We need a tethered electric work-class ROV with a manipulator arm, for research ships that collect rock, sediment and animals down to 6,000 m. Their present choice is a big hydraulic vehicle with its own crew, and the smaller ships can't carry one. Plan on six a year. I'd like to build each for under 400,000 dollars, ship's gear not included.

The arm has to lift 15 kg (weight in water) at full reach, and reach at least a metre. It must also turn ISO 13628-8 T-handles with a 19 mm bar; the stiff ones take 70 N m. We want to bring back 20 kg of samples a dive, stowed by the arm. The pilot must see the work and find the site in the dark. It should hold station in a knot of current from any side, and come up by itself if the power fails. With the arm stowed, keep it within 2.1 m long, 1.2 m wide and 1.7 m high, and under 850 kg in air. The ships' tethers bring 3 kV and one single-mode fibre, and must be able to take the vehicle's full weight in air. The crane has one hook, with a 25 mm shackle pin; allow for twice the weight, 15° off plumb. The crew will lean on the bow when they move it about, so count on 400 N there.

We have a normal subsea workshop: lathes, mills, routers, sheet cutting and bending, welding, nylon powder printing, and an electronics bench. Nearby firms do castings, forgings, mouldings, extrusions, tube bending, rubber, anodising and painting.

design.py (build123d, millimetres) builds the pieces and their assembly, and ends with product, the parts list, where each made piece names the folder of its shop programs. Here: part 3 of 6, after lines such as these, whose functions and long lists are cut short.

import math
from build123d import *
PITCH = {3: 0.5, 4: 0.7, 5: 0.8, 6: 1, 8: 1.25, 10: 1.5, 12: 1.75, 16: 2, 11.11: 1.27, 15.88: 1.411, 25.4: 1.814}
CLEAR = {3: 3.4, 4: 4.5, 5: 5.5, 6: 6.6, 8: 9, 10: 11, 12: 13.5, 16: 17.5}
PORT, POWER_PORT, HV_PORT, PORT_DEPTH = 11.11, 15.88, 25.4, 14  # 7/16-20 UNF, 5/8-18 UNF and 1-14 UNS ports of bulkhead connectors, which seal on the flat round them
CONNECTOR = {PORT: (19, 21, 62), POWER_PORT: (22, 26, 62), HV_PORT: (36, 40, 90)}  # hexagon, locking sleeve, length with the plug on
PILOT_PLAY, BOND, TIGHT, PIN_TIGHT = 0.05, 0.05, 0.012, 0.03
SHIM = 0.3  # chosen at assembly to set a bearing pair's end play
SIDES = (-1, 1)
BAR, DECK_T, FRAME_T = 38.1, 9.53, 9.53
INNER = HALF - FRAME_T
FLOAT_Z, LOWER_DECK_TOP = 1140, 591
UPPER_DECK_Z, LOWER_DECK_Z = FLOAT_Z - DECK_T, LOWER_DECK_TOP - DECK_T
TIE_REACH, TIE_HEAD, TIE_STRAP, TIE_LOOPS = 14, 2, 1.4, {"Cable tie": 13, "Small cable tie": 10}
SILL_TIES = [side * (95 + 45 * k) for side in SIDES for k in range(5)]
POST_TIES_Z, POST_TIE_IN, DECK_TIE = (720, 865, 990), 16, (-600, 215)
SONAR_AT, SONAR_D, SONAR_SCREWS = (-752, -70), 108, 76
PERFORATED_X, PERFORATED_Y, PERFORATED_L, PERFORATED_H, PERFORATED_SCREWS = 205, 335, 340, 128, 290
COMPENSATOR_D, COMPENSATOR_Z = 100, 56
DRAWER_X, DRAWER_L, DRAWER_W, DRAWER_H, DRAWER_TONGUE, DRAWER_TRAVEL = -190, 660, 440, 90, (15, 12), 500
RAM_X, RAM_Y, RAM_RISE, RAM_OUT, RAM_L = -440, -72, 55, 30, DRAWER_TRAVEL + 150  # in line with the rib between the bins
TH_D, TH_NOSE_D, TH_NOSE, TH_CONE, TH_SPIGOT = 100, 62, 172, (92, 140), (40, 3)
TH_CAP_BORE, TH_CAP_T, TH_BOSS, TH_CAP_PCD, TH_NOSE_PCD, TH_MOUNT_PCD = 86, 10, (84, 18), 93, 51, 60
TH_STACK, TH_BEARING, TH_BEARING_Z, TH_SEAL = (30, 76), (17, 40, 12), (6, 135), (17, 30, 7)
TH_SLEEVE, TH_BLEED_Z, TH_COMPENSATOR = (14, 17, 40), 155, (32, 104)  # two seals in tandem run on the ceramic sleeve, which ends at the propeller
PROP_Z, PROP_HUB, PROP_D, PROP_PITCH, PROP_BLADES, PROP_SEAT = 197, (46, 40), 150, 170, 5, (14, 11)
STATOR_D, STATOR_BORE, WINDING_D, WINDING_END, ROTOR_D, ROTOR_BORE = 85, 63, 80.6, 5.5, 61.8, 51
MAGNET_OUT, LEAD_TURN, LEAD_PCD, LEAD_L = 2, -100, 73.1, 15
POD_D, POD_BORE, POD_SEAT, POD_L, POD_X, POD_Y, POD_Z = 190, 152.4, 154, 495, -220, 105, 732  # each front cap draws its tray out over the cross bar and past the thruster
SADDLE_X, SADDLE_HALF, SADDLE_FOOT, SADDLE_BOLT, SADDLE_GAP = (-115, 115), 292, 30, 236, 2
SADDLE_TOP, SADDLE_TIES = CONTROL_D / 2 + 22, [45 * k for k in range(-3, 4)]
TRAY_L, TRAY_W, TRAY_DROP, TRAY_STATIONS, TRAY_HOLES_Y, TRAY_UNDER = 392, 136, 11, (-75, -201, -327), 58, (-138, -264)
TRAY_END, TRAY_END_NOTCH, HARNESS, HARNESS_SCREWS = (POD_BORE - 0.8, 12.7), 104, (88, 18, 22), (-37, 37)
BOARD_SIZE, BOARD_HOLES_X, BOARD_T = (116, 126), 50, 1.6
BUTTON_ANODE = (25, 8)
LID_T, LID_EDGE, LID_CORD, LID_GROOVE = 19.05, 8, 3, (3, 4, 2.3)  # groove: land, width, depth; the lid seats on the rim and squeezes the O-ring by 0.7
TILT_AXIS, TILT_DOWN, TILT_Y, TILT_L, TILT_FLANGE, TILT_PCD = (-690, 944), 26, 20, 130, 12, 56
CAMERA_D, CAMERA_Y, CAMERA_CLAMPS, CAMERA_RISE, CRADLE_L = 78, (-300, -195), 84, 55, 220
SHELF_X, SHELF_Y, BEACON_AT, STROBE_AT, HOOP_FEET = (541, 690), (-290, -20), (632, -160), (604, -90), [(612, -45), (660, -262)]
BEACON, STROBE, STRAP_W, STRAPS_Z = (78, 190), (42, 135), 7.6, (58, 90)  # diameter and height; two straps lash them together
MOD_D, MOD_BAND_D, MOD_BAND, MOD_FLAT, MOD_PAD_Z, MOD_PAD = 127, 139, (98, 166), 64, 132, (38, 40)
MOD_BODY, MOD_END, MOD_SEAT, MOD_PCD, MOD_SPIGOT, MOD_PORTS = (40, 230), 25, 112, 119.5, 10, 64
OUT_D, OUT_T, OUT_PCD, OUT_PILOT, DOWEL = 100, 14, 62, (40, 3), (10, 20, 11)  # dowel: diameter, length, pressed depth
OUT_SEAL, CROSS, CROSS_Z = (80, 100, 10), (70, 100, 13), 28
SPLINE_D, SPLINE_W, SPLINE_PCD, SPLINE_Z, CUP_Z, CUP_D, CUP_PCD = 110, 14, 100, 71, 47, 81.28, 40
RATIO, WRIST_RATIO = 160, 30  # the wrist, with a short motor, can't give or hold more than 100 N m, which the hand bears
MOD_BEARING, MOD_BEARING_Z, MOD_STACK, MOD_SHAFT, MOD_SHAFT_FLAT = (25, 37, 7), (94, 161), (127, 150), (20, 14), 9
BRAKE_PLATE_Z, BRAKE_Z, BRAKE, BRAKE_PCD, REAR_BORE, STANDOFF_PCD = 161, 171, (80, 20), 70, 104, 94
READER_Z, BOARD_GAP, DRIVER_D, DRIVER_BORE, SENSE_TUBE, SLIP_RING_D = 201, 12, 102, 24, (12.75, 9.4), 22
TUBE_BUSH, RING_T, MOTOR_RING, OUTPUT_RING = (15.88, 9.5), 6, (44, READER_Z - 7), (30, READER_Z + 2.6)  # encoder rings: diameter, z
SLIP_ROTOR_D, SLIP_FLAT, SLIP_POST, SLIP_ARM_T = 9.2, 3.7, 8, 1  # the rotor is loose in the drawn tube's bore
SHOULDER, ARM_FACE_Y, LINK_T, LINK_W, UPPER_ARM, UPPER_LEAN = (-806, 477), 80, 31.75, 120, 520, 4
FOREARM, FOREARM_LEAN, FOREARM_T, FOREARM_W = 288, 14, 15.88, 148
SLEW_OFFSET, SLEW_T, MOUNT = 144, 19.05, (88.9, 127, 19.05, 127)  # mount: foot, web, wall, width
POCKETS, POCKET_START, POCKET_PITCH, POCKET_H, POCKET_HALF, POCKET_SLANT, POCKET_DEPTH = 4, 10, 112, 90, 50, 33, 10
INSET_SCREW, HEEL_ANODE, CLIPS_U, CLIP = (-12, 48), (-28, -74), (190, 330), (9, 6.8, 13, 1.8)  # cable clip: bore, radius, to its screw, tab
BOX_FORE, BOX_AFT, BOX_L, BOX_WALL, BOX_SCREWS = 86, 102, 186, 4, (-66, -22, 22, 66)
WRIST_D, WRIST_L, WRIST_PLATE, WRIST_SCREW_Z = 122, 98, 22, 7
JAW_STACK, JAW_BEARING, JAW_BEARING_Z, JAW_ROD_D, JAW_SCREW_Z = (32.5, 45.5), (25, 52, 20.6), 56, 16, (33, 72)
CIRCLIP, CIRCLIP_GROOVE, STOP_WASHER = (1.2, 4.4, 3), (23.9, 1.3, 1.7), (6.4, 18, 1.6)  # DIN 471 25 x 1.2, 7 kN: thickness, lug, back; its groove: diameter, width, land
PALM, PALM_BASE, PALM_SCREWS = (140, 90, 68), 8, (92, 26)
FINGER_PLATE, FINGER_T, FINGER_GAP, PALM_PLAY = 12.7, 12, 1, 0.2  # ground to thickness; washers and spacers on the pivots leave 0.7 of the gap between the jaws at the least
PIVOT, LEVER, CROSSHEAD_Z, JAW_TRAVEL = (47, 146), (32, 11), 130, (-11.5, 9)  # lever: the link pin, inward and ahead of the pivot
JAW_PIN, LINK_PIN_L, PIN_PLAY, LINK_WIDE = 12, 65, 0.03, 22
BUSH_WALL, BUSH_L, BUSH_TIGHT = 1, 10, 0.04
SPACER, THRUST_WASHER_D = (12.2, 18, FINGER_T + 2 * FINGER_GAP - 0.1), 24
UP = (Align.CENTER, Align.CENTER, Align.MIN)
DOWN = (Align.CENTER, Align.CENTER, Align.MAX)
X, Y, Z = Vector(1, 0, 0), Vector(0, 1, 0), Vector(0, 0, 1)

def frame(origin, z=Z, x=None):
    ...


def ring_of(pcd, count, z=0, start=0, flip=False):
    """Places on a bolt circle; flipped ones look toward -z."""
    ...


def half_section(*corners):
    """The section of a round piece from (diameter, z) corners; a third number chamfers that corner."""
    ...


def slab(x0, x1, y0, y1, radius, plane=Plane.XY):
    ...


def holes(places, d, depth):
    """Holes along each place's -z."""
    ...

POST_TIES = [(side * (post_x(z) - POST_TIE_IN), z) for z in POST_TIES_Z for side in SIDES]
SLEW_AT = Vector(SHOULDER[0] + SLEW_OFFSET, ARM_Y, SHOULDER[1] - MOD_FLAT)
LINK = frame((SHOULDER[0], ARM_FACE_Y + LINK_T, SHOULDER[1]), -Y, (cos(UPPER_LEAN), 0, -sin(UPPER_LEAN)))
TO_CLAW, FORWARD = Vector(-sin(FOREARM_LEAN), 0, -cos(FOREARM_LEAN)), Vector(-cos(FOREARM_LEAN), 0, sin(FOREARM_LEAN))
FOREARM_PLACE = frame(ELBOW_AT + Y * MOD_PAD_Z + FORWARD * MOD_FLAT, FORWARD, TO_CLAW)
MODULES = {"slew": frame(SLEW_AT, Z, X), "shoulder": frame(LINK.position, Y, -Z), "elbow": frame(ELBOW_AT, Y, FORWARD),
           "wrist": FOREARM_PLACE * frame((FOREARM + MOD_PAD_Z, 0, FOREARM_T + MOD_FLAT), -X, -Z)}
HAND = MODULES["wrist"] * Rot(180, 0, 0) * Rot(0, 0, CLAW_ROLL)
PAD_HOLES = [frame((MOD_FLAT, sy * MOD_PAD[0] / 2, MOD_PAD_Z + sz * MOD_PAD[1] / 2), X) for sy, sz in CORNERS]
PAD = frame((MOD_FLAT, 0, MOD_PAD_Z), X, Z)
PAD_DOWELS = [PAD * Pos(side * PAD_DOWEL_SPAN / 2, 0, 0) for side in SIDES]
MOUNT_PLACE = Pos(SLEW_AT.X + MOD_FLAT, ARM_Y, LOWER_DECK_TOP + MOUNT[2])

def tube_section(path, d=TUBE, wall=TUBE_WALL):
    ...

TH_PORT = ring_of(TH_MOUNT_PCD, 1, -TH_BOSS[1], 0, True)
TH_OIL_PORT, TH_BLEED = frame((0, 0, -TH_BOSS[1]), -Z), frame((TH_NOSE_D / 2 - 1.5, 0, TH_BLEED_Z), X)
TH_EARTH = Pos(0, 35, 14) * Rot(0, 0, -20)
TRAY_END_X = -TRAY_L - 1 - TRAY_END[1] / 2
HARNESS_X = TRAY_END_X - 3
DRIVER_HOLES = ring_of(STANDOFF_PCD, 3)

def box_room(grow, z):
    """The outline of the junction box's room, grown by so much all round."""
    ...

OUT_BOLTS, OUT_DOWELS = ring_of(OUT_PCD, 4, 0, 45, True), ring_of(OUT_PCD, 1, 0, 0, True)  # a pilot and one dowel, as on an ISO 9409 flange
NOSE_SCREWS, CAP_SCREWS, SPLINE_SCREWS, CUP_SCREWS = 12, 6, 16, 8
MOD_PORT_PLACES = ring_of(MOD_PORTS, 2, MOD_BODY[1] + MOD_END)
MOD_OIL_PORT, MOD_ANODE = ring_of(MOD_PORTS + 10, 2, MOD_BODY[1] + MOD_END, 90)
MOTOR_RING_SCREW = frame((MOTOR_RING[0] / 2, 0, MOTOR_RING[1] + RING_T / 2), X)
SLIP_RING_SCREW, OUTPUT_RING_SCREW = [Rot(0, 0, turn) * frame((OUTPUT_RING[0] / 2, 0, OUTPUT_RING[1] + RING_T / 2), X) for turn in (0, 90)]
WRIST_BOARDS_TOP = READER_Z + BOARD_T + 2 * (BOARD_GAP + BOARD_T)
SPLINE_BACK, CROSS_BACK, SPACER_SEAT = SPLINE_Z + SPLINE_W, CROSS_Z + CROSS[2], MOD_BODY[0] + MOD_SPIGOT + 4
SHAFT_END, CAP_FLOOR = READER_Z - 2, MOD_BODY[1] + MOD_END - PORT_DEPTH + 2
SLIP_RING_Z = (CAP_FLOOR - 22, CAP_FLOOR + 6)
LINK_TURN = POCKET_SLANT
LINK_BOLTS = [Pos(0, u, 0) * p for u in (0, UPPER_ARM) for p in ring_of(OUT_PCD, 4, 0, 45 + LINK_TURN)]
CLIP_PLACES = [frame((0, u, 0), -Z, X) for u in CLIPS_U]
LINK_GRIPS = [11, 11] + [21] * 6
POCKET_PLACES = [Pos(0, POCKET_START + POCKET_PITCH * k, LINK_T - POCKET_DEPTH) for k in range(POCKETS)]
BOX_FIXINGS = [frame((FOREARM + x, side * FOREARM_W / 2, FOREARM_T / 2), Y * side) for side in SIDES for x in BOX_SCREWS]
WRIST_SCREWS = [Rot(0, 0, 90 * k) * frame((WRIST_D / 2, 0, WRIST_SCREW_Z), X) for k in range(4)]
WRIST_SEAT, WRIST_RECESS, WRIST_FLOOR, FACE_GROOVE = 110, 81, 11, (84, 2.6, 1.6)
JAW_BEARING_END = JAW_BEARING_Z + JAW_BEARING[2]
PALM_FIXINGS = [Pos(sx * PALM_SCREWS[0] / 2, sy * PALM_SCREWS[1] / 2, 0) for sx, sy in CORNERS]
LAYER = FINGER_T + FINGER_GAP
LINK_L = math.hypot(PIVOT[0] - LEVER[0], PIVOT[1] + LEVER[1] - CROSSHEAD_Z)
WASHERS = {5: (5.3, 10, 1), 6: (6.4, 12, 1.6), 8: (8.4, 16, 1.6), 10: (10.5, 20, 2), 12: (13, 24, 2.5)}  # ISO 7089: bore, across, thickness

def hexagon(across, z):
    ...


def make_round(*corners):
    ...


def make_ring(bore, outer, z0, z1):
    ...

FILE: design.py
def make_cable_tie(piece):
    """Its screw stands on the origin; the cable runs along y beside it."""
    radius = TIE_LOOPS[piece] / 2 + TIE_STRAP
    with BuildPart() as tie:
        extrude(slab(-5, 6, -5, 5, 2), TIE_HEAD, dir=Z)
        extrude(slab(0, TIE_REACH, -2.4, 2.4, 0), TIE_STRAP, dir=Z)
        with Locations(frame((TIE_REACH, 0, radius), Y)):
            Cylinder(radius, 4.8)
            Cylinder(radius - TIE_STRAP, 4.8, mode=Mode.SUBTRACT)
        holes([Pos(0, 0, TIE_HEAD)], 5.3, TIE_HEAD)
    return tie.part


LUG_TIP, LUG_RING = frame((18.3, 0, 2.5), X), 0.8


def make_earth_lug():
    with BuildPart() as lug:
        Cylinder(4.25, LUG_RING, align=UP)
        extrude(slab(0, 10, -2, 2, 0), LUG_RING, dir=Z)
        with Locations(LUG_TIP):
            Cylinder(2.45, 10.5, align=DOWN)
        holes([Pos(0, 0, LUG_RING)], 4.3, LUG_RING)
    return lug.part


def make_standoff(size, across, length, stud):
    relief = 1.5 * PITCH[size]
    with BuildPart() as standoff:
        Cylinder(0.59 * across, length, align=UP)
        chamfer(standoff.edges().filter_by(GeomType.CIRCLE), 0.08 * across)
        extrude(Rot(0, 0, 30) * hexagon(across, 0), length, mode=Mode.INTERSECT)
        holes([Pos(0, 0, length)], size, stud)
        Cylinder(size / 2 - 0.65 * PITCH[size], relief, align=DOWN)
        with Locations((0, 0, -relief)):
            Cylinder(size / 2, stud - relief, align=DOWN)
        chamfer(standoff.edges().group_by(Axis.Z)[0], 0.6 * PITCH[size])
    return standoff.part


def make_o_ring(bore, cord):
    with BuildPart() as ring:
        Torus((bore + cord) / 2, cord / 2)
    return ring.part


def make_lid_o_ring():
    """As it lies in its groove."""
    land, groove, _ = LID_GROOVE
    path = box_room(land + groove / 2, 0).wire()
    with BuildPart() as ring:
        sweep(tube_section(path, LID_CORD, 0), path)
    return ring.part


def make_pin(d, length):
    return make_round((0, 0), (d, 0, 0.5), (d, length, 0.5), (0, length))


def make_bush(pin):
    return make_ring(pin + 2 * PIN_PLAY, pin + 2 * BUSH_WALL + BUSH_TIGHT, (FINGER_T - BUSH_L) / 2, (FINGER_T + BUSH_L) / 2)


def make_sleeve(bore, outer, long):
    return make_round((bore, 0, 0.4), (outer, 0), (outer, long, 0.4), (bore, long))


def make_inner_ring(bore, outer, wide):
    return make_round((bore, 0, 0.3), (bore + 0.32 * (outer - bore), 0), (bore + 0.32 * (outer - bore), wide), (bore, wide, 0.3))


def make_outer_ring(bore, outer, wide):
    race = bore + 0.32 * (outer - bore) + 0.1
    return make_round((race, 0.3), (outer - 0.3 * (outer - bore), 0.3), (outer - 0.3 * (outer - bore), 0), (outer, 0, 0.3), (outer, wide, 0.3), (outer - 0.3 * (outer - bore), wide),
                      (outer - 0.3 * (outer - bore), wide - 0.3), (race, wide - 0.3))


def make_lip_seal(shaft, outer, wide):
    mid = (shaft + outer) / 2
    return make_round((shaft + 2, 0), (outer, 0), (outer, wide, 0.4), (mid + 2, wide), (mid + 2, 2), (mid - 1, 2), (mid - 1, wide - 1), (shaft + 1.5, wide - 1), (shaft, wide - 2), (shaft, wide - 3))


def make_thruster_stator():
    """Laminations, potted end windings and the Hall sensor board."""
    stack = TH_STACK[1] - TH_STACK[0]
    return make_round((STATOR_BORE + 1, -WINDING_END), (WINDING_D, -WINDING_END, 1), (WINDING_D, 0), (STATOR_D, 0), (STATOR_D, stack), (WINDING_D, stack), (WINDING_D, stack + WINDING_END + 2, 1),
                      (STATOR_BORE + 1, stack + WINDING_END + 2), (STATOR_BORE + 1, stack), (STATOR_BORE, stack), (STATOR_BORE, 0), (STATOR_BORE + 1, 0))


JOINT_LONG, JAW_LONG, JOINT_SLOTS, JOINT_POLES = MOD_STACK[1] - MOD_STACK[0], JAW_STACK[1] - JAW_STACK[0], 18, 20


def make_joint_stack(high):
    with BuildPart() as stack:
        with Locations((0, 0, high / 2)):
            Cylinder(STATOR_D / 2, high)
            Cylinder(STATOR_BORE / 2, high, mode=Mode.SUBTRACT)
            with PolarLocations(STATOR_BORE / 2, JOINT_SLOTS):
                Box(2.4, 1.2, high, mode=Mode.SUBTRACT)  # slot mouths between the teeth
    return stack.part


def make_joint_windings(high):
    outer, inner = WINDING_D / 2, STATOR_BORE / 2 + 1.3
    with BuildPart() as windings:
        with Locations((0, 0, -WINDING_END / 2), (0, 0, high + WINDING_END / 2)):
            Cylinder(outer, WINDING_END)
            Cylinder(inner, WINDING_END, mode=Mode.SUBTRACT)
        ends = windings.edges().filter_by(GeomType.CIRCLE).group_by(Axis.Z)
        chamfer(ends[0] + ends[-1], WINDING_END * 0.3)
        with Locations((0, 0, -WINDING_END), (0, 0, high + WINDING_END)):
            with PolarLocations(LEAD_PCD / 2, JOINT_SLOTS):
                Box(outer - inner + 2, 0.5 + STATOR_D / 150, WINDING_END * 1.5, mode=Mode.SUBTRACT)  # between the coils
    return windings.part


def make_joint_rotor(high):
    long = high + 2 * MAGNET_OUT
    with BuildPart() as rotor:
        with Locations((0, 0, high / 2)):
            Cylinder(ROTOR_D / 2, long)
            Cylinder(ROTOR_BORE / 2, long, mode=Mode.SUBTRACT)
            with PolarLocations(ROTOR_D / 2, JOINT_POLES):
                Box((ROTOR_D - ROTOR_BORE) * 0.55, 0.5, long, mode=Mode.SUBTRACT)  # between the magnets
    return rotor.part


def make_joint_leads(high):
    top, mid = high + WINDING_END, LEAD_PCD / 2
    with BuildPart() as leads:
        for k in (-1, 0, 1):  # three phases
            with Locations(Rot(0, 0, 180 + (k + 0.5) * 360 / JOINT_SLOTS) * Pos(mid, 0, top)):
                Cylinder(1, LEAD_L, align=UP)
        with BuildPart():
            with Locations((0, 0, top + 0.6)):
                Cylinder(mid + 2, 1.2)
                Cylinder(STATOR_BORE / 2 + 0.4, 1.2, mode=Mode.SUBTRACT)
                Box(STATOR_D, STATOR_D, 9, align=(Align.MAX, Align.CENTER, Align.CENTER), mode=Mode.SUBTRACT)
            for k in (-1, 0, 1):  # Hall sensors, 120 electrical degrees apart
                with Locations(Rot(0, 0, k * 240 / JOINT_POLES) * Pos(STATOR_BORE / 2 + 0.65, 0, high + 0.2)):
                    Box(1, 2.8, WINDING_END + 0.8, align=UP)
            with Locations(*[(mid, k * 1.4, top) for k in range(-2, 3)]):
                Box(1.2, 1.2, 2.5, align=UP)  # pads of the sensor leads
    return leads.part

def make_crossed_roller_ring(outer):
    (bore, across, wide), p, h = CROSS, 84.2 / 2, 4.9 * 0.707
    c = wide / 2
    track = [(p + 0.25, 0), (across / 2, 0), (across / 2, wide), (p + 0.25, wide), (p + 0.25, c + h), (p + 0.25 + h, c), (p + 0.25, c - h)]
    rollers = [(bore / 2, 0), (p - 0.25, 0), (p - 0.25, c - h), (p, c - h), (p + h, c), (p, c + h), (p - 0.25, c + h), (p - 0.25, wide), (bore / 2, wide)]
    with BuildPart() as ring:
        revolve(half_section(*[(2 * r, z) for r, z in (track if outer else rollers)]), Axis.Z)
        chamfer(ring.edges().filter_by(GeomType.CIRCLE).group_by(SortBy.RADIUS)[-1 if outer else 0], wide * 0.05)
        with BuildSketch(Plane.XZ):  # the split
            with Locations((across / 2, c)):
                Rectangle(0.8, wide * 0.04)
        revolve(axis=Axis.Z, mode=Mode.SUBTRACT)
    return ring.part


def make_shaft_seal(shaft, outer, w, dirt_lip=False):
    r, h = shaft / 2, (outer - shaft) / 2
    ring = [(0.93, 0), (1, 0.1), (1, 0.9), (0.93, 1), (0.76, 1), (0.72, 0.95), (0.72, 0.28)]
    lip = [(0.3, 0.28), (0.25, 0.42), (0.3, 0.56), (0.3, 0.76), (0.36, 0.8), (0.36, 0.88), (0.3, 0.95), (0.23, 0.95), (0, 0.72), (0.205, 0.28), *[(0.17, 0.2), (0, 0.07), (0.03, 0.02), (0.19, 0.08)] * dirt_lip, (0.22, 0)]
    with BuildPart() as seal:
        with BuildSketch(Plane.XZ):
            with BuildLine():
                Polyline(*[(r + a * h, b * w) for a, b in ring], *[(r + a * w, b * w) for a, b in lip], close=True)
            make_face()
            with Locations((r + 0.34 * w, 0.66 * w)):
                Circle(0.07 * w)  # garter spring
        revolve(axis=Axis.Z)
    return seal.part


def flatted_bore(z0, z1):
    with BuildSketch(Plane.XY.offset(z0)) as bore:
        Circle(MOD_SHAFT[0] / 2)
        with Locations((MOD_SHAFT_FLAT + 0.02, 0)):
            Rectangle(10, 20, align=(Align.MIN, Align.CENTER), mode=Mode.SUBTRACT)
    extrude(bore.sketch, z1 - z0, mode=Mode.SUBTRACT)


def make_circular_spline():
    with BuildPart() as spline:
        revolve(half_section((CUP_D + 0.2, SPLINE_Z), (SPLINE_D, SPLINE_Z, 1), (SPLINE_D, SPLINE_BACK, 1), (CUP_D + 0.2, SPLINE_BACK)), Axis.Z)
        holes(ring_of(SPLINE_PCD, SPLINE_SCREWS, SPLINE_BACK), CLEAR[5], SPLINE_W)
    return spline.part


def make_flexspline():
    with BuildPart() as cup:
        revolve(half_section((26, CUP_Z), (52, CUP_Z), (52, CUP_Z + 0.5), (CUP_D - 1.4, CUP_Z + 0.5, 3), (CUP_D - 1.4, SPLINE_Z - 1), (CUP_D - 0.5, SPLINE_Z), (CUP_D - 0.5, SPLINE_BACK), (CUP_D - 3.4, SPLINE_BACK),
                             (CUP_D - 3.4, CUP_Z + 1.5, 2.5), (52, CUP_Z + 1.5), (52, CUP_Z + 7), (26, CUP_Z + 7)), Axis.Z)
        holes(ring_of(CUP_PCD, CUP_SCREWS, CUP_Z + 7, 22.5), CLEAR[8], 7)
    return cup.part


def make_wave_generator():
    with BuildPart() as plug:
        revolve(half_section((0, SPLINE_Z), (CUP_D - 4, SPLINE_Z, 0.5), (CUP_D - 4, SPLINE_BACK - 0.3), (32, SPLINE_BACK - 0.3), (32, SPLINE_Z + 20), (0, SPLINE_Z + 20)), Axis.Z)
        flatted_bore(SPLINE_Z, SPLINE_Z + 20)
    return plug.part


def make_brake_body():
    with BuildPart() as brake:
        revolve(half_section((60, BRAKE_Z), (BRAKE[0], BRAKE_Z), (BRAKE[0], BRAKE_Z + BRAKE[1], 1), (30, BRAKE_Z + BRAKE[1]), (30, BRAKE_Z + 5.1), (60, BRAKE_Z + 5.1)), Axis.Z)
        holes(ring_of(BRAKE_PCD, 3, BRAKE_Z + BRAKE[1], 30), CLEAR[3], BRAKE[1])
    return brake.part


def make_brake_disc():
    with BuildPart() as disc:
        revolve(half_section((0, BRAKE_Z + 1), (58, BRAKE_Z + 1), (58, BRAKE_Z + 5), (28, BRAKE_Z + 5), (28, BRAKE_Z + 14), (0, BRAKE_Z + 14)), Axis.Z)
        flatted_bore(BRAKE_Z, BRAKE_Z + 14)
    return disc.part


def make_encoder_reader():
    with BuildPart() as reader:
        revolve(half_section((14, READER_Z), (DRIVER_D, READER_Z), (DRIVER_D, READER_Z + BOARD_T), (14, READER_Z + BOARD_T)), Axis.Z)
        holes(ring_of(STANDOFF_PCD, 3, READER_Z + BOARD_T), 3.2, BOARD_T)
        extrude(slab(-18, 18, 35, 47, 5, Plane.XY.offset(READER_Z)), BOARD_T, dir=Z, mode=Mode.SUBTRACT)  # motor and brake leads
    return reader.part


def make_encoder_ring(bore, ring, set_screws):
    outer, z = ring
    with BuildPart() as hub:
        add(make_ring(bore, outer, z, z + RING_T))
        holes(set_screws, 3, outer / 2)
    return hub.part


def make_slip_ring_stator():
    (front, back), bore, arm = SLIP_RING_Z, SLIP_ROTOR_D + PILOT_PLAY, Pos(0, 0, WRIST_BOARDS_TOP + SLIP_POST) * DRIVER_HOLES[2]
    with BuildPart() as stator:
        extrude(slab(-STANDOFF_PCD / 2, 3.5, -3.5, 3.5, 2, Plane(arm)), SLIP_ARM_T, dir=Z)  # its torque arm
        revolve(half_section((0, front), (SLIP_RING_D, front), (SLIP_RING_D, back), (0, back)), Axis.Z)
        holes([frame((0, 0, front), -Z)], bore, 19.1)
        holes([arm * Pos(0, 0, SLIP_ARM_T)], CLEAR[3], SLIP_ARM_T)
    return stator.part


def make_slip_ring_rotor():
    with BuildPart() as rotor:
        add(make_pin(SLIP_ROTOR_D, 38))
        with Locations((SLIP_FLAT + 5, 0, 0)):
            Box(10, 10, 18, mode=Mode.SUBTRACT)
    return rotor.part


STOP_SCREW = [frame((0, 0, JAW_SCREW_Z[0]), -Z)]


def make_lead_screw():
    with BuildPart() as screw:
        revolve(half_section((0, JAW_SCREW_Z[0]), (12, JAW_SCREW_Z[0], 0.3), (12, JAW_SCREW_Z[1]), (8, JAW_SCREW_Z[1]), (8, JAW_SCREW_Z[1] + 12, 0.5), (0, JAW_SCREW_Z[1] + 12)), Axis.Z)
        holes(STOP_SCREW, 6, 21)
    return screw.part


def make_connector(port=PORT):
    """With its plug on; the contacts and the O-ring under its hexagon are not drawn."""
    across, sleeve, long = CONNECTOR[port]
    with BuildPart() as connector:
        revolve(half_section((0, -12), (port, -12, 0.8), (port, 0), (across - 3, 0), (across - 3, 12), (sleeve, 12, 1), (sleeve, long - 18, 2), (sleeve - 6, long - 18), (sleeve / 2 + 0.5, long), (0, long)), Axis.Z)
        extrude(hexagon(across, 0), 8)
    return connector.part


PLUG_TIP, ELBOW_TIP = Pos(0, 0, CONNECTOR[PORT][2]), frame((50, 0, 20), X)


def make_elbow_connector(port=PORT):
    across = CONNECTOR[port][0]
    with BuildPart() as connector:
        revolve(half_section((0, -12), (port, -12, 0.8), (port, 0), (across - 1, 0), (across - 1, 30, 3), (0, 30)), Axis.Z)
        extrude(hexagon(across, 0), 7)
        with Locations(ELBOW_TIP):
            Cone(8, 6, 46, align=DOWN)
    return connector.part


def make_harness_connector():
    """With its plug on: the tray's wires enter from above, the rear cap's from behind."""
    wide, long, high = HARNESS
    with BuildPart() as connector:
        extrude(slab(HARNESS_X - long / 2, HARNESS_X + long / 2, -wide / 2, wide / 2, 2), high, dir=Z)
        holes([Pos(TRAY_END_X, y, high) for y in HARNESS_SCREWS], CLEAR[4], high)
    return connector.part


def make_eye_bolt():
    with BuildPart() as bolt:
        revolve(half_section((0, -17), (10, -17, 0.9), (10, 0), (25, 0), (25, 3.6), (6, 8), (0, 8)), Axis.Z)
        with Locations(Location((0, 0, 22.5), (90, 0, 0))):
            Torus(17.5, 5)
    return bolt.part


SONAR_NECK = 262
SONAR_TAPS, SONAR_PORT = ring_of(SONAR_SCREWS, 2, 0, 0, True), [Rot(180, 0, 0)]


def make_sonar_body():
    with BuildPart() as sonar:
        Cylinder(SONAR_D / 2, SONAR_NECK, align=UP)
        with Locations((0, 0, SONAR_NECK - 19)):
            Cylinder(SONAR_D / 2 + 11, 8, align=UP)  # the head's clamp ring and its screws
        with Locations(*ring_of(SONAR_D + 12, 8, SONAR_NECK - 11)):
            Cylinder(4, 5, align=UP)
        holes(SONAR_TAPS, 8, 16)
        holes(SONAR_PORT, PORT, PORT_DEPTH)
    return sonar.part


def make_sonar_collar():
    return make_round((0, SONAR_NECK), (168, SONAR_NECK, 6), (168, SONAR_NECK + 22, 3), (0, SONAR_NECK + 22))


def make_sonar_head():
    with BuildPart() as head:
        with Locations((0, 0, SONAR_NECK + 22)):
            Cone(73, 68, 68, align=UP)
        fillet(head.edges().sort_by(Axis.Z)[-1], 22)
    return head.part


def make_camera():
    """Looks along +z."""
    return make_round((0, -150), (12, -150), (16, -112), (22, -112), (22, -92), (CAMERA_D, -92, 3), (CAMERA_D, 56), (CAMERA_D + 6, 56, 1), (CAMERA_D + 6, 108, 3), (62, 108), (62, 98), (0, 98))


def make_pipe_clamp():
    with BuildPart() as clamp:
        Cylinder(CAMERA_D / 2 + 3, 16)
        with Locations((-CAMERA_RISE / 2, 0, 0)):
            Box(CAMERA_RISE, 26, 16)
        with Locations((CAMERA_D / 2 + 4, 0, 0)):
            Box(10, 14, 14)
        Hole(CAMERA_D / 2)
        holes(CLAMP_TAP, 8, 13)
    return clamp.part


CLAMP_TAP = [frame((-CAMERA_RISE, 0, 0), -X)]
LAMP_TAP, LAMP_PORT = [frame((32, 0, 0), X)], [frame((0, 0, -40), -Z, -X)]
IMAGER_TAP = [frame((0, 45, 0), Y)]


def make_lamp():
    with BuildPart() as lamp:
        revolve(half_section((0, -40), (44, -40, 2), (52, -25), (52, 16), (60, 20), (60, 50, 2), (48, 50), (48, 44), (0, 44)), Axis.Z)
        with Locations(*LAMP_TAP):
            Cylinder(11, 12, align=DOWN)
        holes(LAMP_TAP, 8, 12)
        holes(LAMP_PORT, PORT, PORT_DEPTH)
    return lamp.part


def make_imaging_sonar():
    """Looks along +z; x is up."""
    with BuildPart() as sonar:
        with Locations((45, 0, -25)):
            Box(120, 90, 130)
        fillet(sonar.edges(), 6)
        with Locations((45, 0, 44)):
            Box(100, 74, 10)
        with Locations((70, 0, -110)):
            Cylinder(10, 44)
        with BuildSketch(Plane.XY.offset(14)):
            with Locations((45, 0)):
                Rectangle(130, 100)
                RectangleRounded(118, 88, 5, mode=Mode.SUBTRACT)
        extrude(amount=1.5, mode=Mode.SUBTRACT)  # seam of the front cover
        with BuildSketch(Plane.XZ.offset(45)):
            with Locations((45, -38)):
                with GridLocations(48, 22, 2, 3):
                    SlotOverall(32, 7)
        extrude(amount=-2, mode=Mode.SUBTRACT)  # cooling slots
        with BuildSketch(Plane.XZ.offset(45)):
            with Locations((45, -38)):
                with GridLocations(48, 80, 3, 2):
                    Circle(3.5)
        extrude(amount=2.5)  # screw heads
        holes(IMAGER_TAP, 8, 14)
    return sonar.part


def make_beacon(d, high):
    with BuildPart() as beacon:
        revolve(half_section((0, 0), (d, 0, 2), (d, 0.55 * high), (d - 6, 0.56 * high), (d - 6, 0.6 * high), (d, 0.61 * high), (d, high), (0, high)), Axis.Z)
        fillet(beacon.edges().filter_by(GeomType.CIRCLE).sort_by(Axis.Z)[-1], 0.3 * d)
        holes([Rot(180, 0, 0)], 8, 14)
    return beacon.part


def make_beacon_strap():
    """Drawn up round the beacon, on the origin, and the strobe, along x."""
    span = math.dist(BEACON_AT, STROBE_AT)
    lean = math.degrees(math.asin((BEACON[0] - STROBE[0]) / 2 / span))
    with BuildPart() as strap:
        with BuildSketch():
            for grow, mode in ((TIE_STRAP, Mode.ADD), (0, Mode.SUBTRACT)):
                with BuildLine():
                    big, small = CenterArc((0, 0), BEACON[0] / 2 + grow, 90 - lean, 180 + 2 * lean), CenterArc((span, 0), STROBE[0] / 2 + grow, lean - 90, 180 - 2 * lean)
                    Line(big @ 1, small @ 0)
                    Line(small @ 1, big @ 0)
                make_face(mode=mode)
        extrude(amount=STRAP_W, dir=Z)
        with Locations((-BEACON[0] / 2 - 0.5, 0, 0)):
            Box(7, 10, STRAP_W, align=(Align.MAX, Align.CENTER, Align.MIN))
    return strap.part


ROTATOR_TAPS, ROTATOR_OUT, ROTATOR_PORT = ring_of(TILT_PCD, 4, 0, 45, True), ring_of(44, 4, TILT_L + TILT_FLANGE, 45), [frame((44, 0, 40), X)]


def make_rotator_case():
    with BuildPart() as case:
        revolve(half_section((0, 0), (84, 0, 2), (84, TILT_L - 0.1, 4), (30.05, TILT_L - 0.1), (30.05, TILT_L - 25), (40, TILT_L - 25), (40, TILT_L - 30.2), (0, TILT_L - 30.2)), Axis.Z)
        holes(ROTATOR_TAPS, 6, 14)
        with Locations(*ROTATOR_PORT):
            Cylinder(12, 8, align=DOWN)
        holes(ROTATOR_PORT, PORT, PORT_DEPTH)
    return case.part


def make_rotator_output():
    with BuildPart() as output:
        revolve(half_section((0, TILT_L - 30.1), (39.8, TILT_L - 30.1), (39.8, TILT_L - 25.1), (30, TILT_L - 25.1), (30, TILT_L), (64, TILT_L), (64, TILT_L + TILT_FLANGE, 1), (0, TILT_L + TILT_FLANGE)), Axis.Z)
        holes(ROTATOR_OUT, 6, TILT_FLANGE)
    return output.part


RAM_END = RAM_OUT + 30 + DRAWER_TRAVEL + 20


def make_ram_case():
    with BuildPart() as case:
        revolve(half_section((20.05, RAM_OUT), (50, RAM_OUT, 2), (50, RAM_OUT + RAM_L, 2), (0, RAM_OUT + RAM_L), (0, RAM_END), (36.1, RAM_END), (36.1, RAM_OUT + 30), (20.05, RAM_OUT + 30)), Axis.Z)
        holes([Pos(0, 0, RAM_OUT + RAM_L)], 8, 16)
    return case.part


def make_ram_rod():
    with BuildPart() as rod:
        revolve(half_section((0, 0), (20, 0, 1), (20, RAM_END - 20), (36, RAM_END - 20), (36, RAM_END), (0, RAM_END)), Axis.Z)
        holes([Rot(180, 0, 0)], 8, 16)
    return rod.part


COMPENSATOR_TAPS = [frame((COMPENSATOR_D / 2 + 4, 0, side * PERFORATED_SCREWS / 2), X) for side in SIDES]
COMPENSATOR_SOCKETS = [frame((-COMPENSATOR_D / 2 - 15, 0, z), -X) for z in (105, 135)]


def make_compensator():
    with BuildPart() as compensator:
        revolve(half_section((0, -160), (COMPENSATOR_D, -160, 4), (COMPENSATOR_D, 160, 4), (18, 160), (18, 185), (0, 185)), Axis.Z)
        with Locations(*COMPENSATOR_TAPS):
            Cylinder(11, 12, align=DOWN)
        holes(COMPENSATOR_TAPS, 8, 14)
        with Locations(*COMPENSATOR_SOCKETS):
            Cylinder(8, 20, align=DOWN)
    return compensator.part


UNIT_TAPS = [frame((0, side * TRAY_HOLES_Y, 0), -Z) for side in SIDES]
UNDER_TAPS = [frame((x, 0, 0), Z) for x in TRAY_UNDER]


def make_tray_unit(high):
    with BuildPart() as unit:
        Box(118, 2 * TRAY_HOLES_Y + 12, 10, align=UP)
        Box(118, 104, high, align=UP)
        holes(UNIT_TAPS, 4, 10)
    return unit.part


def make_under_unit(long, high):
    with BuildPart() as unit:
        with Locations((sum(TRAY_UNDER) / 2, 0, 0)):
            Box(long, 96, high, align=DOWN)
        holes(UNDER_TAPS, 4, 10)
    return unit.part


def make_block(long, wide, high, screws, size):
    with BuildPart() as block:
        extrude(slab(-long / 2, long / 2, -wide / 2, wide / 2, 6), high, dir=Z)
        holes([Pos(x, 0, high) for x in screws], CLEAR[size], high)
    return block.part


# ---------------------------------------------------------------- Putting it together

PLACES, BODIES, JOINS, JOINTS, COUPLES, LOOPS, DRIVES, STOPS, ORDER = {}, {"frame": []}, [], [], [], [], [], [], []
BOW_WAY, PAST_IMAGER = [(0, -8, 0), (0, 0, 200), (0, 400, 0)], [(15, 30, 0), (0, 0, 250)]
O_RINGS = {"Thruster O ring": (81, 3), "Housing O ring": (147, 4), "Module O ring": (108, 2), "Wrist O ring": (106, 2), "Face O ring": (FACE_GROOVE[0], 2)}


def put(piece, place, body="frame"):
    """One more copy of a piece; gives its name."""
    PLACES.setdefault(piece, []).append(place)
    name = f"{piece}-{len(PLACES[piece])}"
    BODIES.setdefault(body, []).append(name)
    return name


def copies(piece, shape):
    return [place * shape for place in PLACES[piece]]


def axis_of(place):
    return place.z_axis.direction


def step(steps, names, way=None, travel=60, onward=()):
    """onward: further moves on the way out."""
    names = [names] if isinstance(names, str) else list(names)
    if onward:
        steps.append({"put": names, "path": [tuple(Vector(way) * travel), *onward]})
    else:
        steps.append({"put": names, "from": tuple(way), "travel": travel} if way else {"put": names})
    return names[0] if len(names) == 1 else names


def fit(steps, piece, place, way=None, travel=60, body="frame"):
    return step(steps, put(piece, place, body), way, travel)


def group(steps, name, inner, way=None, travel=60, onward=()):
    steps.append({"group": name, "steps": inner})
    step(steps, "@" + name, way, travel, onward)


def screws(steps, size, length, places, body="frame", kind="Screw", onward=()):
    """Screws into metal go in with medium thread locker."""
    ways = {}
    for place in places:
        ways.setdefault(tuple(round(v, 5) for v in axis_of(place)), []).append(put(f"{kind} M{size}x{length}", place, body))
    for way, names in ways.items():
        step(steps, names, way, length + 2, onward)


def on_washers(steps, size, length, places, body="frame", kind="Screw"):
    """Screws whose heads would sink into plastic; places all look one way."""
    step(steps, [put(f"Washer M{size}", place, body) for place in places], axis_of(places[0]), 10)
    screws(steps, size, length, on(Pos(), places, WASHERS[size][2]), body, kind)


def on(base, places, lift=0):
    return [base * place * Pos(0, 0, lift) for place in places]


def join(how, base, *others):
    JOINS.extend([other, base, how] for other in others)


def hinge(name, base, moves, place, span=None):
    JOINTS.append({"name": name, "type": "hinge", "on": base, "moves": moves, "at": tuple(place.position), "axis": tuple(axis_of(place)), **({"range": span} if span else {})})


def bearing(steps, name, place, way, travel, shaft, body, housing_body):
    """Presses a bearing onto its shaft; gives the outer ring."""
    inner, outer = step(steps, [put(name + " inner ring", place, body), put(name + " outer ring", place, housing_body)], way, travel)
    join("press", shaft, inner)
    return outer


def o_ring(steps, piece, place, body="frame"):
    steps.append({"put": [put(piece, place, body)], "in_place": "opened"})


def connectors(steps, places, body="frame", piece="Bulkhead connector"):
    step(steps, [put(piece, place, body) for place in places], axis_of(places[0]), 14)


def earth_stud(steps, place):
    fit(steps, "Earth lug", place, axis_of(place), 10)
    screws(steps, 4, 8, [place * Pos(0, 0, LUG_RING)])


def button_anode(steps, place, body="frame"):
    """Its screw, in a bare thread, is its contact."""
    fit(steps, "Button anode", place, axis_of(place), 10, body)
    screws(steps, 5, 14, [place * Pos(0, 0, BUTTON_ANODE[1])], body)


def set_screw(steps, length, mouth, depth, back, body):
    """An M3 in an encoder ring, started on the bench and run in with an angled key until its tip stands so deep below the thread's mouth."""
    step(steps, put(f"Set screw M3x{length}", mouth * Pos(0, 0, length - depth), body), axis_of(mouth), depth + 1, [tuple(back * 60)])


TIES = {}


def tie(support, piece, place):
    """One more cable tie on that support; gives the middle of its loop."""
    TIES.setdefault(support, []).append((piece, place))
    return (place * Pos(TIE_REACH, 0, TIE_LOOPS[piece] / 2 + TIE_STRAP)).position


def sill_tie(piece, side, x, toward):
    return tie("sills", piece, frame((x, side * (INNER - BAR / 2), LOWER_DECK_TOP + BAR), Z, toward))


def saddle_tie(piece, x, y, toward=Y):
    return tie("saddles", piece, frame((x, y, POD_Z + SADDLE_TOP), Z, toward))


def post_tie(piece, k, toward):
    return tie("posts", piece, frame((POST_TIES[k][0], -INNER, POST_TIES[k][1]), Y, toward))


def fit_ties(steps, support):
    for piece, place in TIES[support]:
        fit(steps, piece, place, axis_of(place), 10)
    on_washers(steps, 5, 12, on(Pos(), [place for _, place in TIES[support]], TIE_HEAD))


# Each long lead is tied clear of the nozzles; the ties are in the order in which it passes them
TIE, SMALL_TIE = TIE_LOOPS
CYAN_TIES = [sill_tie(TIE, -1, SILL_TIES[k], -Y) for k in (7, 0, 2, 4)] + [post_tie(TIE, 0, X)]
RED_TIES = [post_tie(TIE, 1, -X)] + [sill_tie(TIE, -1, SILL_TIES[k], Y) for k in (9, 6)] + [saddle_tie(TIE, SADDLE_X[0], SADDLE_TIES[3])]
ARM_HOSE_TIES = [sill_tie(SMALL_TIE, 1, SILL_TIES[k], Y) for k in (9, 5, 0, 4)]
LOWER_LAMP_TIES = [[sill_tie(SMALL_TIE, side, SILL_TIES[k], -Y * side) for k in (3, 1)] + [saddle_tie(SMALL_TIE, SADDLE_X[1], side * SADDLE_TIES[-1], Y * side)] for side in SIDES]
DECK_TIES = [tie("deck", SMALL_TIE, frame((DECK_TIE[0], side * DECK_TIE[1], UPPER_DECK_Z), -Z, Y * side)) for side in SIDES]
PORT_LAMP_TIES = [saddle_tie(SMALL_TIE, SADDLE_X[0], SADDLE_TIES[0], -Y), post_tie(SMALL_TIE, 3, Z)]
STARBOARD_LAMP_TIES = [saddle_tie(SMALL_TIE, x, y) for x, y in zip(SADDLE_X, (SADDLE_TIES[6], SADDLE_TIES[3]))]
BEACON_TIES = [post_tie(TIE, 5, -Z), saddle_tie(TIE, SADDLE_X[0], SADDLE_TIES[1])]
FIBRE_TIE, OIL_HOSE_TIE = saddle_tie(SMALL_TIE, SADDLE_X[1], SADDLE_TIES[1]), saddle_tie(SMALL_TIE, SADDLE_X[0], SADDLE_TIES[4])


def module_ports(name):
    """A module's connectors, the supply's first, each turned toward its lead."""
    exits = {"slew": ((0, 0), (1, -90)), "shoulder": ((1, 0), (0, 90)), "elbow": ((1, 90), (0, 0)), "wrist": ((1, -90),)}[name]
    return [MODULES[name] * MOD_PORT_PLACES[k] * Rot(0, 0, turn) for k, turn in exits]


def joint_stator(steps, motor, place, way, travel, body):
    return step(steps, [put(f"{motor} {part}", place * Rot(0, 0, LEAD_TURN), body) for part in ("stator", "windings", "leads")], way, travel)[0]


def fit_thruster(name, place, hand):
    steps, rotor_steps, cap_steps, ahead = [], [], [], axis_of(place)
    housing = fit(steps, "Thruster housing", place)
    stator = fit(steps, "Thruster stator", place * Pos(0, 0, TH_STACK[1]) * Rot(180, 0, 0), -ahead, 90)
    seals = [fit(steps, "Thruster seal", place * Pos(0, 0, TH_NOSE + TH_SPIGOT[1] - deep) * Rot(180, 0, 0), ahead, 20) for deep in (TH_SEAL[2], 0)]  # both face the oil, with grease between
    shaft = fit(rotor_steps, "Thruster shaft", place, body=name)
    rotor = fit(rotor_steps, "Thruster rotor", place * Pos(0, 0, TH_STACK[0]), -ahead, 80, name)
    tail, nose = [bearing(rotor_steps, "Thruster bearing", place * Pos(0, 0, z), ahead * way, travel, shaft, name, "frame") for z, way, travel in zip(TH_BEARING_Z, SIDES, (20, 130))]
    sleeve = fit(rotor_steps, "Seal sleeve", place * Pos(0, 0, PROP_Z - TH_SLEEVE[2]), ahead, 100, name)
    group(steps, name + " rotor", rotor_steps, -ahead, 260)
    cap = fit(cap_steps, "Thruster cap", place)
    o_ring(cap_steps, "Thruster O ring", place * Pos(0, 0, 7))
    fit(cap_steps, "Thruster shim", place * Pos(0, 0, TH_BEARING_Z[0] - SHIM), ahead, 20)
    connectors(cap_steps, on(place, TH_PORT), piece="Oil connector")
    earth_stud(cap_steps, place * TH_EARTH)  # the cap's four screws, in bare threads and on bare seats, bond the housing to it
    group(steps, name + " cap", cap_steps, -ahead, 25)
    screws(steps, 4, 20, on(place, ring_of(TH_CAP_PCD, 4, -TH_CAP_T, 22.5, True)))
    connectors(steps, [place * TH_OIL_PORT], piece="Thruster compensator")
    connectors(steps, [place * TH_BLEED], piece="Bleed screw")
    fit(steps, "Nozzle", place, ahead, 100)
    screws(steps, 4, 16, on(place, ring_of(TH_NOSE_PCD, 4, TH_NOSE + 8, 45)))
    fit(steps, "Right propeller" if hand > 0 else "Left propeller", place * Pos(0, 0, PROP_Z), ahead, 75, name)
    fit(steps, "Washer M10", place * Pos(0, 0, PROP_Z + PROP_HUB[1]), ahead, 35, name)
    fit(steps, "Lock nut M10", place * Pos(0, 0, PROP_Z + PROP_HUB[1] + 2), ahead, 35, name)
    join("glue", housing, stator)
    join("glue", shaft, rotor, sleeve)  # the bond also seals the sleeve's bore
    join("press", housing, *seals, nose)  # the seals' rubber cases are oversize
    join("press", cap, tail)
    hinge(name, "frame", name, place)
    DRIVES.append({"joint": name, "by": [stator, rotor], "rated": 4.8, "peak": 13, "speed": 11100})
    return steps


def fit_module(name, base, link, toward, span, speed=30, housed_on=None):
    """An arm module whose housing is on the body base and whose output is on link; toward clocks the output's bolts."""
    place, motor, light = MODULES[name], name + " motor", name == "wrist"
    winding, ratio, rated, peak = ("Wrist", WRIST_RATIO, 31, 88) if light else ("Joint", RATIO, 250, 484)  # the wrist motor's torques at 75%; elsewhere the reducer's limits, under the motor's 288 and 804
    spline, flexspline, generator = [("Wrist " * light + part).capitalize() for part in ("circular spline", "flexspline", "wave generator")]
    back, out = axis_of(place), frame(MODULES[name].position, axis_of(MODULES[name]), toward)
    steps, shaft_steps, out_steps, cap_steps = [], [], [], []
    housing = fit(steps, "Module housing", place, body=base)
    pad_dowels = step(steps, [put("Pad dowel", p, base) for p in on(place, PAD_DOWELS, -DOWEL[2])], axis_of(place * PAD), 15)
    stator = joint_stator(steps, winding, place * Pos(0, 0, MOD_STACK[0]), back, 115, base)
    fit(steps, spline, place, -back, 50, base)
    screws(steps, 5, 25, on(place, ring_of(SPLINE_PCD, SPLINE_SCREWS, SPLINE_Z, 0, True)), base, "Steel screw")
    shaft = fit(shaft_steps, "Motor shaft", place, body=motor)
    bush = fit(shaft_steps, "Tube bush", place * Pos(0, 0, SHAFT_END - TUBE_BUSH[1]), back, 15, motor)
    rotor = fit(shaft_steps, winding + " rotor", place * Pos(0, 0, MOD_STACK[0]), back, 80, motor)
    front, rear = [bearing(shaft_steps, "Motor bearing", place * Pos(0, 0, z), back * way, 45, shaft, motor, base) for z, way in zip(MOD_BEARING_Z, SIDES)]
    group(steps, name + " shaft", shaft_steps, back, 165)
    fit(steps, "Motor shim", place * Pos(0, 0, MOD_BEARING_Z[1] + MOD_BEARING[2]), back, 70, base)
    plate = fit(steps, "Brake plate", place, back, 75, base)
    screws(steps, 4, 20, on(place, ring_of(STANDOFF_PCD, 3, BRAKE_Z, 60)), base)
    wave = fit(steps, generator, place, -back, 55, motor)
    nose = fit(out_steps, "Module nose", place, body=base)
    seal = fit(out_steps, "Output seal", place * Pos(0, 0, MOD_BODY[0] - MOD_END), -back, 15, base)
    o_ring(out_steps, "Module O ring", place * Pos(0, 0, MOD_BODY[0] + 5), base)
    inner, _ = step(out_steps, [put("Crossed roller inner ring", place * Pos(0, 0, CROSS_Z), link), put("Crossed roller outer ring", place * Pos(0, 0, CROSS_Z), base)], back, 25)
    flange = fit(out_steps, "Output flange", out, -back, 30, link)
    fit(out_steps, "Bearing spacer", place, back, 15, base)
    fit(out_steps, "Output hub", out, back, 20, link)
    cup = fit(out_steps, flexspline, out, back, 10, link)
    screws(out_steps, 8, 30, on(out, ring_of(CUP_PCD, CUP_SCREWS, CUP_Z + 7, 22.5)), link, "Steel screw")
    dowel = step(out_steps, [put("Output dowel", p, link) for p in on(out, OUT_DOWELS, -DOWEL[2])], -back, 15)
    tube = fit(out_steps, "Sense tube", out, back, 70, link)
    if name != "wrist":
        connectors(out_steps, [out * Rot(180, 0, 0)], link, "Port plug")
    group(steps, name + " output", out_steps, -back, 175)
    screws(steps, 4, 35, on(place, ring_of(MOD_PCD, NOSE_SCREWS, MOD_BODY[0] - MOD_END, 15, True)), base)
    _, disc = step(steps, [put("Brake body", place, base), put("Brake disc", place, motor)], back, 65)
    screws(steps, 3, 30, on(place, ring_of(BRAKE_PCD, 3, BRAKE_Z + BRAKE[1], 30)), base)
    fit(steps, "Motor encoder ring", place, back, 45, motor)
    set_screw(steps, 10, place * MOTOR_RING_SCREW, MOTOR_RING[0] / 2 - MOD_SHAFT_FLAT, back, motor)
    step(steps, [put("Standoff M3x30", p, base) for p in on(place, ring_of(STANDOFF_PCD, 3, BRAKE_Z))], back, 70)
    fit(steps, "Encoder reader", place, back, 35, base)
    fit(steps, "Output encoder ring", out, back, 30, link)
    set_screw(steps, 8, out * OUTPUT_RING_SCREW, (OUTPUT_RING[0] - SENSE_TUBE[0] + BOND) / 2, back, link)
    if name == "wrist":
        set_screw(steps, 10, out * SLIP_RING_SCREW, OUTPUT_RING[0] / 2 - SLIP_FLAT, back, link)  # through the tube's wall; it drives the slip ring's rotor by its flat
    level = READER_Z + BOARD_T
    for _ in range(2 if name == "wrist" else 1):  # the wrist also carries the jaw's driver
        step(steps, [put("Standoff M3x12", p, base) for p in on(place, ring_of(STANDOFF_PCD, 3, level))], back, 40)
        fit(steps, "Driver board", place * Pos(0, 0, level + BOARD_GAP), back, 20, base)
        level += BOARD_GAP + BOARD_T
    seats = on(place, DRIVER_HOLES, level)
    if name == "wrist":
        fit(steps, "Standoff M3x8", seats[2], back, 20, base)
        step(steps, [put("Slip ring stator", place, base), put("Slip ring rotor", out * Pos(0, 0, READER_Z + 1), link)], back, 40)
        seats[2] *= Pos(0, 0, SLIP_POST + SLIP_ARM_T)
    screws(steps, 3, 6, seats, base)
    fit(cap_steps, "Module cap", place, body=base)
    o_ring(cap_steps, "Module O ring", place * Pos(0, 0, MOD_BODY[1] - 5), base)
    connectors(cap_steps, module_ports(name), base, "Oil elbow")
    connectors(cap_steps, [place * MOD_OIL_PORT], base, "Hose fitting" if name == "slew" else "Port plug")  # the arm's oil comes in at the slew; the plugs bleed it
    button_anode(cap_steps, place * MOD_ANODE, base)
    if name == "wrist":
        connectors(cap_steps, on(place, MOD_PORT_PLACES[:1]), base, "Power port plug")
    group(steps, name + " cap", cap_steps, back, 45)
    screws(steps, 4, 35, on(place, ring_of(MOD_PCD, CAP_SCREWS, MOD_BODY[1] + MOD_END, 30)), base)
    join("glue", housing, stator)
    join("glue", shaft, rotor, wave, disc)
    join("glue", tube, flange)
    join("press", shaft, bush)
    join("press", housing, front, *pad_dowels)
    join("press", plate, rear)
    join("press", nose, seal)  # its rubber case is oversize
    join("press", flange, inner, dowel)
    turn = place * Rot(180, 0, 0)
    hinge(name, *(housed_on or (base, link)), turn, span)
    if name in ("slew", "elbow"):
        JOINTS[-1]["after"] = {"shoulder": 75}  # the arm first swings clear of the canopy and the cameras
    hinge(motor, base, motor, turn)
    COUPLES.append({"follows": motor, "drive": name, "ratio": ratio if housed_on else -ratio, "between": [wave, cup], "unit": True})
    DRIVES.append({"joint": name, "by": [stator, rotor], "rated": rated, "peak": peak, "speed": speed, "brake": True})
    return steps


def fit_bushed(steps, piece, place, eyes, way, body):
    """A finger or a link, with a bush pressed into each eye."""
    inner = []
    name = fit(inner, piece, place, body=body)
    join("press", name, *[fit(inner, "Link bush", place * Pos(x, 0, 0), axis_of(place), 12, body) for x in eyes])
    group(steps, name.lower(), inner, way, 80)
    return name

def fit_hand():
    steps, hub_steps, nut_steps, ahead, across = [], [], [], axis_of(HAND), HAND.y_axis.direction
    barrel = fit(steps, "Wrist barrel", HAND, body="hand")
    stator = joint_stator(steps, "Jaw", HAND * Pos(0, 0, JAW_STACK[1]) * Rot(180, 0, 0), -ahead, 55, "hand")
    hub = fit(hub_steps, "Nut hub", HAND, body="jaw motor")
    rotor = fit(hub_steps, "Jaw rotor", HAND * Pos(0, 0, JAW_STACK[0]), -ahead, 20, "jaw motor")
    outer = bearing(hub_steps, "Jaw bearing", HAND * Pos(0, 0, JAW_BEARING_Z), ahead, 25, hub, "jaw motor", "hand")
    o_ring(hub_steps, "Hub circlip", HAND * Pos(0, 0, JAW_BEARING_END), "jaw motor")
    nut, screw = step(nut_steps, [put("Lead nut", HAND, "jaw motor"), put("Lead screw", HAND, "jaw rod")])
    washer = fit(nut_steps, "Stop washer", HAND * STOP_SCREW[0], -ahead, 10, "jaw rod")
    screws(nut_steps, 6, 20, on(HAND, STOP_SCREW, STOP_WASHER[2]), "jaw rod", "Button screw")
    group(hub_steps, "lead screw", nut_steps, -ahead, 55)
    group(steps, "jaw nut", hub_steps, -ahead, 85)
    seal = fit(steps, "Rod seal", HAND * Pos(0, 0, WRIST_L) * Rot(180, 0, 0), ahead, 10, "hand")
    palm = fit(steps, "Palm", HAND * Pos(0, 0, WRIST_L), ahead, 50, "hand")
    screws(steps, 6, 20, on(HAND * Pos(0, 0, WRIST_L + PALM_BASE), PALM_FIXINGS), "hand")
    rod = fit(steps, "Jaw rod", HAND, ahead, 100, "jaw rod")  # onto the lead screw's stud, with strong thread locker
    for side, jaw, fingers, links in ((1, "outer jaw", (-2, 0, 2), (-1, 1)), (-1, "inner jaw", (-1, 1), (-2, 2))):
        jaw_steps, held, lever = [], [], Vector(side * (PIVOT[0] - LEVER[0]), 0, PIVOT[1] + LEVER[1])
        pin = fit(jaw_steps, "Link pin", HAND * frame(lever - Y * LINK_PIN_L / 2, Y), body=jaw)
        for layer in range(-2, 3):
            if layer in fingers:
                held.append(fit_bushed(jaw_steps, "Finger", HAND * frame((side * PIVOT[0], layer * LAYER + side * FINGER_T / 2, PIVOT[1]), -Y * side, X * side), (0,), across, jaw))
            elif layer in links:
                body, eye = f"{jaw} link {links.index(layer) + 1}", Vector(0, layer * LAYER, CROSSHEAD_Z)
                fit_bushed(jaw_steps, "Jaw link", HAND * frame(eye - Y * FINGER_T / 2, Y, lever - Z * CROSSHEAD_Z), (0, LINK_L), across, body)
                hinge(body, "jaw rod", body, HAND * frame(eye, Y))
                LOOPS.append({"between": [body, jaw], "at": tuple((HAND * Pos(lever + Y * layer * LAYER)).position), "axis": tuple(across)})
        group(steps, jaw, jaw_steps, (ahead * (lever.Z - CROSSHEAD_Z) + HAND.x_axis.direction * lever.X).normalized(), 90)
        join("press", pin, *held)
        pivot, outward = HAND * frame((side * PIVOT[0], 0, PIVOT[1]), Y), HAND.x_axis.direction * side
        step(steps, [put("Finger spacer", pivot * Pos(0, 0, layer * LAYER - SPACER[2] / 2), "hand") for layer in range(-2, 3) if layer not in fingers], outward, 45)
        if 2 in fingers:
            step(steps, [put("Thrust washer", pivot * Pos(0, 0, (end * (5 * LAYER + PALM_PLAY / 2) - FINGER_GAP) / 2), "hand") for end in SIDES], outward, 45)
        join("press", palm, fit(steps, "Pivot pin", pivot * Pos(0, 0, -PALM[1] / 2), across, PALM[1] + 5, "hand"))
        hinge(jaw, "hand", jaw, pivot)
    join("press", rod, fit(steps, "Link pin", HAND * frame((0, -LINK_PIN_L / 2, CROSSHEAD_Z), Y), across, 85, "jaw rod"))
    join("glue", barrel, stator, outer)  # the outer ring's 3300 mm2 of retaining compound see 1.3 MPa at peak thrust
    join("glue", hub, rotor, nut)
    JOINTS.insert(next(k for k, j in enumerate(JOINTS) if j["on"] == "jaw rod"), {"name": "jaw", "type": "slide", "on": "hand", "moves": "jaw rod", "at": tuple((HAND * Pos(0, 0, WRIST_L)).position), "axis": tuple(ahead), "range": JAW_TRAVEL})
    STOPS.extend({"joint": "jaw", "at": end, "between": [piece, nut]} for end, piece in zip(JAW_TRAVEL, (rod, washer)))  # it finds its zero on the open stop, at low current
    hinge("jaw motor", "hand", "jaw motor", HAND)
    COUPLES.append({"follows": "jaw motor", "drive": "jaw", "ratio": -180, "between": [nut, screw], "unit": True})
    DRIVES.append({"joint": "jaw", "by": [stator, rotor], "rated": 1580, "peak": 4400, "speed": 5})
    return steps


def fit_arm():
    steps, shoulder, forearm, link_x = [], [], [], (LINK * Rot(0, 0, LINK_TURN)).x_axis.direction
    group(steps, "slew module", fit_module("slew", "frame", "shoulder", X, (-66, 54)))
    fit(steps, "Arm mount", MOUNT_PLACE, X, 20)
    screws(steps, 8, 35, on(MODULES["slew"], PAD_HOLES, MOUNT[2]))
    fit(shoulder, "Slew plate", Pos(SLEW_AT - Z * SLEW_T), body="shoulder")
    group(shoulder, "shoulder module", fit_module("shoulder", "shoulder", "upper arm", link_x, (0, 120)), Z, 20)
    screws(shoulder, 8, 35, on(MODULES["shoulder"], PAD_HOLES, SLEW_T), "shoulder")
    group(steps, "shoulder", shoulder, -Z, 160)
    screws(steps, 10, 35, on(MODULES["slew"], OUT_BOLTS, SLEW_T), "shoulder")
    fit(steps, "Upper arm", LINK, -Y, 20, "upper arm")
    seats = [LINK * bolt * Pos(0, 0, grip) for bolt, grip in zip(LINK_BOLTS, LINK_GRIPS)]
    screws(steps, 10, 25, seats[:2], "upper arm")
    screws(steps, 10, 35, seats[2:4], "upper arm")
    step(steps, [put("Arm inset", p, "upper arm") for p in on(LINK, POCKET_PLACES)], -Y, 15)
    on_washers(steps, 6, 20, on(LINK, [p * Pos(*INSET_SCREW) for p in POCKET_PLACES], POCKET_DEPTH - 2), "upper arm", "Button screw")
    button_anode(steps, LINK * Pos(*HEEL_ANODE, LINK_T), "upper arm")
    step(steps, [put("Cable clip", p, "upper arm") for p in on(LINK, CLIP_PLACES)], Y, 15)
    on_washers(steps, 5, 12, on(LINK, [p * Pos(CLIP[2], 0, CLIP[3]) for p in CLIP_PLACES]), "upper arm")
    fit(forearm, "Forearm plate", FOREARM_PLACE, body="forearm")
    group(forearm, "elbow module", fit_module("elbow", "forearm", "upper arm", link_x, (-130, 6), housed_on=("upper arm", "forearm")), -FORWARD, 20)
    screws(forearm, 8, 30, on(MODULES["elbow"], PAD_HOLES, FOREARM_T), "forearm")
    group(forearm, "wrist module", fit_module("wrist", "forearm", "hand", HAND.x_axis.direction, None, 60), FORWARD, 20)
    screws(forearm, 8, 30, on(MODULES["wrist"], PAD_HOLES, FOREARM_T), "forearm")
    for side in SIDES:
        fit(forearm, "Forearm box", FOREARM_PLACE * frame((FOREARM, 0, FOREARM_T + MOD_FLAT), Y * side, -X * side), FOREARM_PLACE.y_axis.direction * side, 85, "forearm")
    screws(forearm, 4, 12, on(FOREARM_PLACE, BOX_FIXINGS, BOX_WALL), "forearm", "Button screw")
    fit(forearm, "Face O ring", HAND * Pos(0, 0, FACE_GROOVE[2] / 2), TO_CLAW, 15, "hand")
    fit(forearm, "Wrist plate", HAND, TO_CLAW, 15, "hand")
    screws(forearm, 10, 25, on(HAND, ring_of(OUT_PCD, 4, WRIST_FLOOR, 45)), "hand")
    o_ring(forearm, "Wrist O ring", HAND * Pos(0, 0, 16.5), "hand")
    group(forearm, "hand", fit_hand(), TO_CLAW, 30)
    screws(forearm, 5, 14, on(HAND, WRIST_SCREWS, -1.5), "hand")
    group(steps, "forearm", forearm, Y, 400)
    screws(steps, 10, 35, seats[4:], "upper arm")
    return steps


def pod_ends(side):
    return frame((POD_X, side * POD_Y, POD_Z), -X, -Y), frame((POD_X + POD_L, side * POD_Y, POD_Z), X, Y)
